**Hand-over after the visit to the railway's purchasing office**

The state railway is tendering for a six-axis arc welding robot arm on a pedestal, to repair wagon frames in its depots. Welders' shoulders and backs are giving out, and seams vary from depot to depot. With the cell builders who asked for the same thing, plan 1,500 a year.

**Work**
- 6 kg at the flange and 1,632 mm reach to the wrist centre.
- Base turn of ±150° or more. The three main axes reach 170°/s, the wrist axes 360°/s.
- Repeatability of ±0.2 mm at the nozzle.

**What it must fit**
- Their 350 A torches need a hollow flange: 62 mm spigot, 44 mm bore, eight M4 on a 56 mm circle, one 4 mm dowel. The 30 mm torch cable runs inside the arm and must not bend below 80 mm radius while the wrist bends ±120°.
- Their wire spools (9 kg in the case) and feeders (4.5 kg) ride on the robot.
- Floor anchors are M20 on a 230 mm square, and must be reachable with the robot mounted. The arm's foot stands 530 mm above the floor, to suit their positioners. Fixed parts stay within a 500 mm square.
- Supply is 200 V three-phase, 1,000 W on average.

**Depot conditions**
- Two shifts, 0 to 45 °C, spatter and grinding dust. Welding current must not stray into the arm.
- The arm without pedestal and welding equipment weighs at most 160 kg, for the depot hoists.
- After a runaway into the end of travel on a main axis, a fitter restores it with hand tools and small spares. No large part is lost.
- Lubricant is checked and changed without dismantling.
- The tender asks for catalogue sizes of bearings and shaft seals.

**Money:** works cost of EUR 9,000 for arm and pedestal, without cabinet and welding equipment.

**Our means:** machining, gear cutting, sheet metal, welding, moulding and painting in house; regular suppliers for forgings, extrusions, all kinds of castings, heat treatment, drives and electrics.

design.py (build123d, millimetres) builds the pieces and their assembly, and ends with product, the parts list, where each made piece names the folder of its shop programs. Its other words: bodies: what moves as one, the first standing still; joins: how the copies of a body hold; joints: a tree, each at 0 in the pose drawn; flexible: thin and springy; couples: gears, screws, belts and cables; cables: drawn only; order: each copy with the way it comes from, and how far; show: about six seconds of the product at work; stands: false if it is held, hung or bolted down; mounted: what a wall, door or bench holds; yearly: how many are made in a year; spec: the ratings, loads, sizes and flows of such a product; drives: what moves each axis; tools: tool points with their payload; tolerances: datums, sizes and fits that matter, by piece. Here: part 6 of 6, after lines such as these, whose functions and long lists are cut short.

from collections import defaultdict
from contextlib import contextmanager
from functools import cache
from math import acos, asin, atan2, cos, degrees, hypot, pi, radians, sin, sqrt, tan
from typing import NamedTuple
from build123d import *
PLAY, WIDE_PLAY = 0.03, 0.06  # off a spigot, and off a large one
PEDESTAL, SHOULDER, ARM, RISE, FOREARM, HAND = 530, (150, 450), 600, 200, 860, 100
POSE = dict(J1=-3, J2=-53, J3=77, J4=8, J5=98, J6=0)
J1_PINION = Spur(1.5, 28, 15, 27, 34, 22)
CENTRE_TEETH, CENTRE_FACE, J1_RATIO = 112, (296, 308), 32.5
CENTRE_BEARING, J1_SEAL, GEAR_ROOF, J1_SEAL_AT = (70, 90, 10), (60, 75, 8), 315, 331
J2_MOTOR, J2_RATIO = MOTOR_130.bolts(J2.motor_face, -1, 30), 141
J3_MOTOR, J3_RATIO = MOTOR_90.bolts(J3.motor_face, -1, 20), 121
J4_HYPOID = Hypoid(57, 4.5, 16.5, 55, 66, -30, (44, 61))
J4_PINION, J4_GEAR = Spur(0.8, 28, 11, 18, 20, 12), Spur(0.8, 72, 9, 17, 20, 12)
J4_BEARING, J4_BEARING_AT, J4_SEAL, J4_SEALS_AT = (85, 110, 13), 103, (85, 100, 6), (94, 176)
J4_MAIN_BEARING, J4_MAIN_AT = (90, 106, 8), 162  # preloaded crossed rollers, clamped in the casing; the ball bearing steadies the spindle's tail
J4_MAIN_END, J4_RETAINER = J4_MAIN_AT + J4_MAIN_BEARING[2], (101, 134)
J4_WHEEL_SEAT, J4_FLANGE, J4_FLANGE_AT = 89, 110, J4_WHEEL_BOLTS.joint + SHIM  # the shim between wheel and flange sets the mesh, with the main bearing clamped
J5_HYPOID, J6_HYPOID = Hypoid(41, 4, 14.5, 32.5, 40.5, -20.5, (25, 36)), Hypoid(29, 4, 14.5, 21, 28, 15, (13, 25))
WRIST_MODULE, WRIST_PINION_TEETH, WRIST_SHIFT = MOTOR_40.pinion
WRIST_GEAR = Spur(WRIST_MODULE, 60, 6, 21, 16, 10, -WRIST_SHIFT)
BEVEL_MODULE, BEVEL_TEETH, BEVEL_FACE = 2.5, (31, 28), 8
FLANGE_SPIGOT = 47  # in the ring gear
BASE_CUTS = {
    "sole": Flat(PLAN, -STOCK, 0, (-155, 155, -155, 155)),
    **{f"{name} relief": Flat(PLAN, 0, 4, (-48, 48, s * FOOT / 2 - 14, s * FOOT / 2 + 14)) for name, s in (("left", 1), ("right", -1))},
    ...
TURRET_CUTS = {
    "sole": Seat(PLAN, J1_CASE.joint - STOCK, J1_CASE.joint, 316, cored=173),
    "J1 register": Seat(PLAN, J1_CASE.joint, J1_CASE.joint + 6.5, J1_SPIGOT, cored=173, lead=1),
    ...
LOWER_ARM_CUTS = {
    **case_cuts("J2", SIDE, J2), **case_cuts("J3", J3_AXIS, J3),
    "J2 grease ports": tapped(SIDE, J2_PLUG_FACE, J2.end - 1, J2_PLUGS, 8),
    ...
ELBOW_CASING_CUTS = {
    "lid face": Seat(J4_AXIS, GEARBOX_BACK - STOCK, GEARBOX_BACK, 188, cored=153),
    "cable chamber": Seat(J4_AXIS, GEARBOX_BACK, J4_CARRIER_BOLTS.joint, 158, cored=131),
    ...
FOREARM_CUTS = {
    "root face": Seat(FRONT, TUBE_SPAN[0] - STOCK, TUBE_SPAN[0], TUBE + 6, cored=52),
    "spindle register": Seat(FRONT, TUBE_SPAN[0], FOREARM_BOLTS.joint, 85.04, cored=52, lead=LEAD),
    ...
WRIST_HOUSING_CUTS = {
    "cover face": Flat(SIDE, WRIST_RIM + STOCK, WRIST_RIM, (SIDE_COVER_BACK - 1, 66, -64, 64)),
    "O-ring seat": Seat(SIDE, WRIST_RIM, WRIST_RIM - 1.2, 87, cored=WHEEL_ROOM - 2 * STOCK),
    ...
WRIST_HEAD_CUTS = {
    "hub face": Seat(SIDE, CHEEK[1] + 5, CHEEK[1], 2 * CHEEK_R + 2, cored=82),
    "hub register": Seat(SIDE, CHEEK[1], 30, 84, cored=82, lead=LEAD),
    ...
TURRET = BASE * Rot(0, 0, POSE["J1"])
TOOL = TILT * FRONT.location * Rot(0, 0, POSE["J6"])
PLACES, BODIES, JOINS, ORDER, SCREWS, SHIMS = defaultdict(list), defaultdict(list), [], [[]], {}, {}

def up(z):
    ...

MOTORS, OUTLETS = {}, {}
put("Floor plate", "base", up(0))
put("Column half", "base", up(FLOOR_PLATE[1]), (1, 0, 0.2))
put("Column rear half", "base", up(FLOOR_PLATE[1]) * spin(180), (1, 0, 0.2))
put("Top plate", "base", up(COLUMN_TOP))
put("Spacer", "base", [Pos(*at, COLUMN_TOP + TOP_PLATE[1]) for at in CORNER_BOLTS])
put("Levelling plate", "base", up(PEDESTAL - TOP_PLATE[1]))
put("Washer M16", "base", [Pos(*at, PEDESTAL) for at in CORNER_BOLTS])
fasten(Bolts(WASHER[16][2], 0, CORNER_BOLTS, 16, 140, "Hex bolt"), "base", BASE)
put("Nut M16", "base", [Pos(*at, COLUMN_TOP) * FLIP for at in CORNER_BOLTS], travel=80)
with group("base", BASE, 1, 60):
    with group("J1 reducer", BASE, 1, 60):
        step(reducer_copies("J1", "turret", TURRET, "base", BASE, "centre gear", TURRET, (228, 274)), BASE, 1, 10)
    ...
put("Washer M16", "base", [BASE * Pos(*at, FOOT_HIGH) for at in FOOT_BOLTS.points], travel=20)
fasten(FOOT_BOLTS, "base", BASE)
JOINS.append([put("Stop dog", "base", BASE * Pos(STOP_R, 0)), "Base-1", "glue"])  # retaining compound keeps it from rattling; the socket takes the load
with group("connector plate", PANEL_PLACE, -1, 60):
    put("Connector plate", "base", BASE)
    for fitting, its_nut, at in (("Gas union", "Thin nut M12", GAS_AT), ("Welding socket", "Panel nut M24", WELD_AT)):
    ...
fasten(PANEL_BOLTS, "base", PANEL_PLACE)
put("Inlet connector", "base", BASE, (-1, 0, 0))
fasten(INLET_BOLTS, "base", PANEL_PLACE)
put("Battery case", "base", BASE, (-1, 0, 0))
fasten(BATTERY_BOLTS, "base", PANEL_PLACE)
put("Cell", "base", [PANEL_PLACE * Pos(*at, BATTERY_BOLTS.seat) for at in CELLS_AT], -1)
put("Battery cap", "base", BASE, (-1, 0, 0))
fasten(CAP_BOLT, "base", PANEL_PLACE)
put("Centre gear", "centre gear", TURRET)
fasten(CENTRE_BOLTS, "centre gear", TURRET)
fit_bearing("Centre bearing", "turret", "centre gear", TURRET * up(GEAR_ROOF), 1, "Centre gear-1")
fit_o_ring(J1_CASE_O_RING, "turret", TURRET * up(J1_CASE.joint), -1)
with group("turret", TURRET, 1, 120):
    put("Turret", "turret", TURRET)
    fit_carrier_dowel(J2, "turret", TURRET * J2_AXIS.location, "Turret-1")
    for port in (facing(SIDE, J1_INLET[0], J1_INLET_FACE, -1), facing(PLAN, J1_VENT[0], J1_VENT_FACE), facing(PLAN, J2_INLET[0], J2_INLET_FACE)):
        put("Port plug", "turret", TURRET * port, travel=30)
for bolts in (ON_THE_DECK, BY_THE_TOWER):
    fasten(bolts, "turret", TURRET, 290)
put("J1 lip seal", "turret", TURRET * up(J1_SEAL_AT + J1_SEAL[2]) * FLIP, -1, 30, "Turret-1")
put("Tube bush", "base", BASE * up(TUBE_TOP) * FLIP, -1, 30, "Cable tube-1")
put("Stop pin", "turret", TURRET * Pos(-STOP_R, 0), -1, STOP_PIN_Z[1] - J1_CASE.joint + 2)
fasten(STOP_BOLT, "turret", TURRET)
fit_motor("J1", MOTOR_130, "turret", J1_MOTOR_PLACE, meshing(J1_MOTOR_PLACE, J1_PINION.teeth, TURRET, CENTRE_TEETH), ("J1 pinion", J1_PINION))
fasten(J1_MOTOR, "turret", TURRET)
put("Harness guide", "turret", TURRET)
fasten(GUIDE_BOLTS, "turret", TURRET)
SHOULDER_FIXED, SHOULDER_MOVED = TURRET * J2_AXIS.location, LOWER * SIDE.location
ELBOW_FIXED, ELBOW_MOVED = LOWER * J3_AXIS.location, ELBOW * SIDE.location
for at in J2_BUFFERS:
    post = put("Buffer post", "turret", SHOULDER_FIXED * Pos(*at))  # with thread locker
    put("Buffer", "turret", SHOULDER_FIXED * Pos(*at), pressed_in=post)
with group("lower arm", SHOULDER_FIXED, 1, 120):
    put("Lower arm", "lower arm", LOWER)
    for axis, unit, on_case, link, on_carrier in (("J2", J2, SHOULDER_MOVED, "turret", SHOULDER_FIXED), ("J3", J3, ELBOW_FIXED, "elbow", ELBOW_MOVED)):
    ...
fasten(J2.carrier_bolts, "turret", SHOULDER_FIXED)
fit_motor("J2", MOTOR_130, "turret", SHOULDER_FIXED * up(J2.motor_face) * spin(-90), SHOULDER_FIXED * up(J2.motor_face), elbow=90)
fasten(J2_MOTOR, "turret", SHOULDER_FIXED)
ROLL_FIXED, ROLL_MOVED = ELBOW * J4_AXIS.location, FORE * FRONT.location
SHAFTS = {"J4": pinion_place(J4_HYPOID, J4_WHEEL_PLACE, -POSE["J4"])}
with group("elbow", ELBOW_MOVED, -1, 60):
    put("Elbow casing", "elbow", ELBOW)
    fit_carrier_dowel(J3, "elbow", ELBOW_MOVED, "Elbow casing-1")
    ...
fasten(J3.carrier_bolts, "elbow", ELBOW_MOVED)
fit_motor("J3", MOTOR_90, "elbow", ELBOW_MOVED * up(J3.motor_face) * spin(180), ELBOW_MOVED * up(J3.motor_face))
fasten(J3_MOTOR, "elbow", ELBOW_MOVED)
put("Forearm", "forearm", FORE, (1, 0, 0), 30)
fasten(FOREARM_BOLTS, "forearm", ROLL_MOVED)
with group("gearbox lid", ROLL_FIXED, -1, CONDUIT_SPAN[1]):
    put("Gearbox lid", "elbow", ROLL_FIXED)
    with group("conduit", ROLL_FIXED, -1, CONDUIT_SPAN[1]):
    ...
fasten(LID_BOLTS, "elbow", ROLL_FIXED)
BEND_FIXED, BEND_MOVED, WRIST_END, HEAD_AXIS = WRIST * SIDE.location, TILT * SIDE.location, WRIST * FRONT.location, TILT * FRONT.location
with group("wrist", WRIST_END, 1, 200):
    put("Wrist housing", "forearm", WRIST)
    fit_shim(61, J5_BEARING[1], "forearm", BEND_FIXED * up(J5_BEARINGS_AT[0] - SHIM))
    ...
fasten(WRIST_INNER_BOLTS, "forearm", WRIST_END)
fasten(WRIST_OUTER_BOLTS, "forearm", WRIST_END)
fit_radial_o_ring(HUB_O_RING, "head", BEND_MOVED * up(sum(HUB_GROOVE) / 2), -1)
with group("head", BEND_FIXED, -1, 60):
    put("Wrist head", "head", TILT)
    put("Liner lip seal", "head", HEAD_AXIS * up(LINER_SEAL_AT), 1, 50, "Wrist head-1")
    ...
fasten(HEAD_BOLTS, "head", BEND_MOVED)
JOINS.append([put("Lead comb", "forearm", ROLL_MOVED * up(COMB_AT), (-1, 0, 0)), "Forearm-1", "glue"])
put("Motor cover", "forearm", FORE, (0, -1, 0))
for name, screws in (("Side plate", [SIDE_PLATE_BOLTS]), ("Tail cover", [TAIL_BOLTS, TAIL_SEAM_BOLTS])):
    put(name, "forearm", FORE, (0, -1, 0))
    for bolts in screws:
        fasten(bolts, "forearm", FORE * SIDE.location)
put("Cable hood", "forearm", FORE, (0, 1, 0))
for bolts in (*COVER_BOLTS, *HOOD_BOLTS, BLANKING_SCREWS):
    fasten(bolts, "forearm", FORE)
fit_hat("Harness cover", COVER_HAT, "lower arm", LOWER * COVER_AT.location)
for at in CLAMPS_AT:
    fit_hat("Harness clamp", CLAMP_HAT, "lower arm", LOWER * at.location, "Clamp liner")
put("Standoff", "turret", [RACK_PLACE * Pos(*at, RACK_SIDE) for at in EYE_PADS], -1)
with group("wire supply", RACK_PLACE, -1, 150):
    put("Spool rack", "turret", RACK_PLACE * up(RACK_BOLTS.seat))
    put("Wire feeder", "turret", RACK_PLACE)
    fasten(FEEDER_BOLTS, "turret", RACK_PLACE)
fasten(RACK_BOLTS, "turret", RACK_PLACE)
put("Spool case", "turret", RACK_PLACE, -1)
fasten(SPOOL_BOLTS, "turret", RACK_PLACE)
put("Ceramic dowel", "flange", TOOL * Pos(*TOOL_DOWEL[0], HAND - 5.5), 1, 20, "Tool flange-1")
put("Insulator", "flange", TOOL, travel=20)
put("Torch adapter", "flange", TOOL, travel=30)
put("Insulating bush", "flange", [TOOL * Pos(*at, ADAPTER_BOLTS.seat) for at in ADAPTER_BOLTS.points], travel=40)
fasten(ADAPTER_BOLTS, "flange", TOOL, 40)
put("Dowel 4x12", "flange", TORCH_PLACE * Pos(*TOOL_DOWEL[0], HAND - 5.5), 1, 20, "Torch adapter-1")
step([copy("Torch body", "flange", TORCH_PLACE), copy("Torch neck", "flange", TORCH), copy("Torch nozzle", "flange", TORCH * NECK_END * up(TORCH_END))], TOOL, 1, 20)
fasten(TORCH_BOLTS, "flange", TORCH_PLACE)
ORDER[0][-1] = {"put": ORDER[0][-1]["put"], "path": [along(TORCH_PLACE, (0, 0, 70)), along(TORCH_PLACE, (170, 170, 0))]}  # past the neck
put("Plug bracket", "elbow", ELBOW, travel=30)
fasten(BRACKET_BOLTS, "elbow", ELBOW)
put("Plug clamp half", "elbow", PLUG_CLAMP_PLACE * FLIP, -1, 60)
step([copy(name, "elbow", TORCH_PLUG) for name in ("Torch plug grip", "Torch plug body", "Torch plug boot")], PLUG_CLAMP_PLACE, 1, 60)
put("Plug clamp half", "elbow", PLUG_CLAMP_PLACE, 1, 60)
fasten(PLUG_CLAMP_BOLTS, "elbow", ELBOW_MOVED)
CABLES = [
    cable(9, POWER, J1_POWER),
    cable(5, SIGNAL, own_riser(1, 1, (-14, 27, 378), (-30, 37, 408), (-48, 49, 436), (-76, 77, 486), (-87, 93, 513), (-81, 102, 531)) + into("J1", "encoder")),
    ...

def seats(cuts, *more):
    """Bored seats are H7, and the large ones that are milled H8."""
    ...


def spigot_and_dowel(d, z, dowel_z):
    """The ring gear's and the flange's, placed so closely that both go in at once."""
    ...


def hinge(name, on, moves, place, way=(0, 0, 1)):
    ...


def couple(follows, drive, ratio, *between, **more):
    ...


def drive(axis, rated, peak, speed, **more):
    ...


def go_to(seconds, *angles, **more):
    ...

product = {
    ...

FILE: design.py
    "joints": [
        hinge("J1", "base", "turret", TURRET * up(250)),
        hinge("J2", "turret", "lower arm", SHOULDER_MOVED * up(80), (0, 0, -1)),
        hinge("J3", "lower arm", "elbow", ELBOW_MOVED * up(80), (0, 0, -1)),
        hinge("J4", "elbow", "forearm", ROLL_MOVED * up(136)),
        hinge("J5", "forearm", "head", BEND_MOVED * up(64), (0, 0, -1)),
        hinge("J6", "head", "flange", TOOL * up(58)),
        hinge("centre gear", "turret", "centre gear", TURRET * up(GEAR_ROOF)),
        hinge("bevel shaft", "head", "bevel shaft", BEND_MOVED * up(55), (0, 0, -1)),
        *(hinge(axis + " pinion", on, axis + " pinion", SHAFTS[axis] * up(90)) for axis, on in (("J4", "elbow"), ("J5", "forearm"), ("J6", "forearm"))),
        *(hinge(axis + " rotor", OUTLETS[axis, "power"][0], axis + " rotor", MOTORS[axis]["place"]) for axis in POSE),
    ],
    "couples": [
        couple("centre gear", "J1", -J1_RATIO, "J1 reducer input gear-1", "J1 reducer carrier-1", unit=True),
        couple("J1 rotor", "centre gear", CENTRE_TEETH / J1_PINION.teeth, "J1 pinion-1", "Centre gear-1"),
        couple("J2 rotor", "J2", J2_RATIO, "J2 reducer input gear-1", "J2 reducer case-1", unit=True),
        couple("J3 rotor", "J3", -J3_RATIO, "J3 reducer input gear-1", "J3 reducer case-1", unit=True),
        couple("J4 pinion", "J4", -J4_HYPOID.ratio, "J4 hypoid pinion-1", "J4 hypoid wheel-1"),
        couple("J4 rotor", "J4 pinion", J4_GEAR.teeth / J4_PINION.teeth, "J4 pinion-1", "J4 gear-1"),
        couple("J5 pinion", "J5", -J5_HYPOID.ratio, "J5 hypoid pinion-1", "J5 hypoid wheel-1"),
        couple("bevel shaft", "J6", BEVEL_TEETH[1] / BEVEL_TEETH[0], "Bevel gear shaft-1", "Bevel ring gear-1"),
        couple("J6 pinion", "bevel shaft", -J6_HYPOID.ratio, "J6 hypoid pinion-1", "J6 hypoid wheel-1"),
        *(couple(axis + " rotor", axis + " pinion", WRIST_GEAR.teeth / WRIST_PINION_TEETH, MOTORS[axis]["pinion"], GEARS[axis]) for axis in ("J5", "J6")),
    ],
    # ratios 130, 141, 121, 73.3, 72.4 and 46.2; J1 and J2 are rated by their reducers, and J3 at 80% efficiency.
    # The wrist's ratings ask 55, 63 and 45% of its trains; the hypoids (lead 11.5 degrees) pass 72 to 73% at a friction of 0.08
    "drives": [drive("J1", 490, 1000, 210), drive("J2", 560, 1200, 190), drive("J3", 193, 480, 210), drive("J4", 40, 90, 400), drive("J5", 22, 50, 400), drive("J6", 10, 25, 600, **{"with": "J5"})],
    "tools": [{"on": "Tool flange-1", "at": (TOOL * up(HAND)).position, "payload_kg": 6}],
    # The controller's cabinet holds breaker and fuses, and feeds the inlet connector. Its stop button opens the amplifier's contactor and drops all brakes.
    #   motor power: six-channel servo amplifier, 200 V three-phase; peak 40 A on J1 and J2 (9 mm cable, M28 plug), 12 A on J3 (7 mm, M23 plug of 28 A),
    #     8 A on J4 (6 mm; 3 A steady) and 4 A on J5 and J6 (5 mm), with M12 plugs of 8 A; the inlet's 40, 16 and 10 A modules take them and the brakes, its 4 A modules encoders and feeder
    #   brakes: the amplifier's brake output, 90 V DC, 0.3 A each, on two cores of each power cable, which branch to a plug of their own at J1 and J2; a further core earths each motor
    #   encoders: the amplifier's feedback inputs, 5 V, 0.3 A each, by six screened 5 mm cables
    #   encoder backup: four C cells, 6 V, under 1 mA, by the red twin lead to the inlet connector, and on through the encoder cables
    #   earth: the green wire from the inlet connector to the stud, on a bare spot of the connector plate
    #   welding current: the power source's 350 A, from the panel socket by the 16 mm cable (70 mm2) to the torch plug; it returns by the work's own lead
    #   feeder and gas valve: the power source's 42 V, 3 A, from the inlet connector by a 6 mm cable
    #   gas goes by the blue tube to the feeder's valve, and on with the wire through the PTFE-lined 10 mm hose to the torch plug
    "cables": CABLES,
    "order": ORDER[0],
    "show": [
        go_to(1.2, -33, 27, 8, 22, 77, -90), go_to(0.4, -32, 42, -2, 28, 76, -90),
        *(go_to(0.6, *angles, steady=True) for angles in ((-21, 33, 11, 31, 68, -90), (-9, 28, 18, 33, 63, -90))),
        go_to(0.5, 8, 28, 17, 11, 51, -165),
        *(go_to(0.45, *angles, steady=True) for angles in ((17, 18, 29, -10, 37, -75), (20, 33, 10, -7, 54, 15), (13, 39, 1, 1, 57, 105), (8, 28, 17, 11, 51, 195))),
        go_to(1.2, *POSE.values()),
    ],
    "tolerances": {"Base": seats(BASE_CUTS), "Turret": seats(TURRET_CUTS), "Lower arm": seats(LOWER_ARM_CUTS),
                   "Elbow casing": seats(ELBOW_CASING_CUTS, {"at": (J4_MAIN_AT, 0, RISE + sum(J4_RETAINER) / 4), "place": 0.1}),  # the floor that places the J4 wheel, well within its shim's range
                   "Forearm": seats(FOREARM_CUTS), "Wrist housing": seats(WRIST_HOUSING_CUTS), "Wrist head": seats(WRIST_HEAD_CUTS),
                   "Bevel ring gear": spigot_and_dowel(FLANGE_SPIGOT, 60.5, 59), "Tool flange": spigot_and_dowel(FLANGE_SPIGOT - PLAY, 60.5, 65),
                   "J4 bearing carrier": {"general": "ISO 2768-mK", "features": [{"at": (0, 0, J4_BEARING_AT + J4_BEARING[2] / 2), "d": J4_BEARING[1], "size": "H7"}]},
                   "J4 spindle": {"general": "ISO 2768-fH", "features": [
                       *({"at": (0, 0, z + size[2] / 2), "d": size[0] + 0.01, "size": "js5", "position": 0.01} for size, z in ((J4_MAIN_BEARING, J4_MAIN_AT), (J4_BEARING, J4_BEARING_AT))),
                       {"at": (0, 0, J4_FLANGE_AT - 4), "d": J4_WHEEL_SEAT - PLAY, "size": "js6", "position": 0.01}]}},
    "stands": False,
    "mounted": ["Floor plate-1"],
    "spec": {"grams": 135000 + 125000 + 20000,
             "volts": 200, "watts": 1000, "mates": [["Tool flange-1", "PCD 56"]]},
}
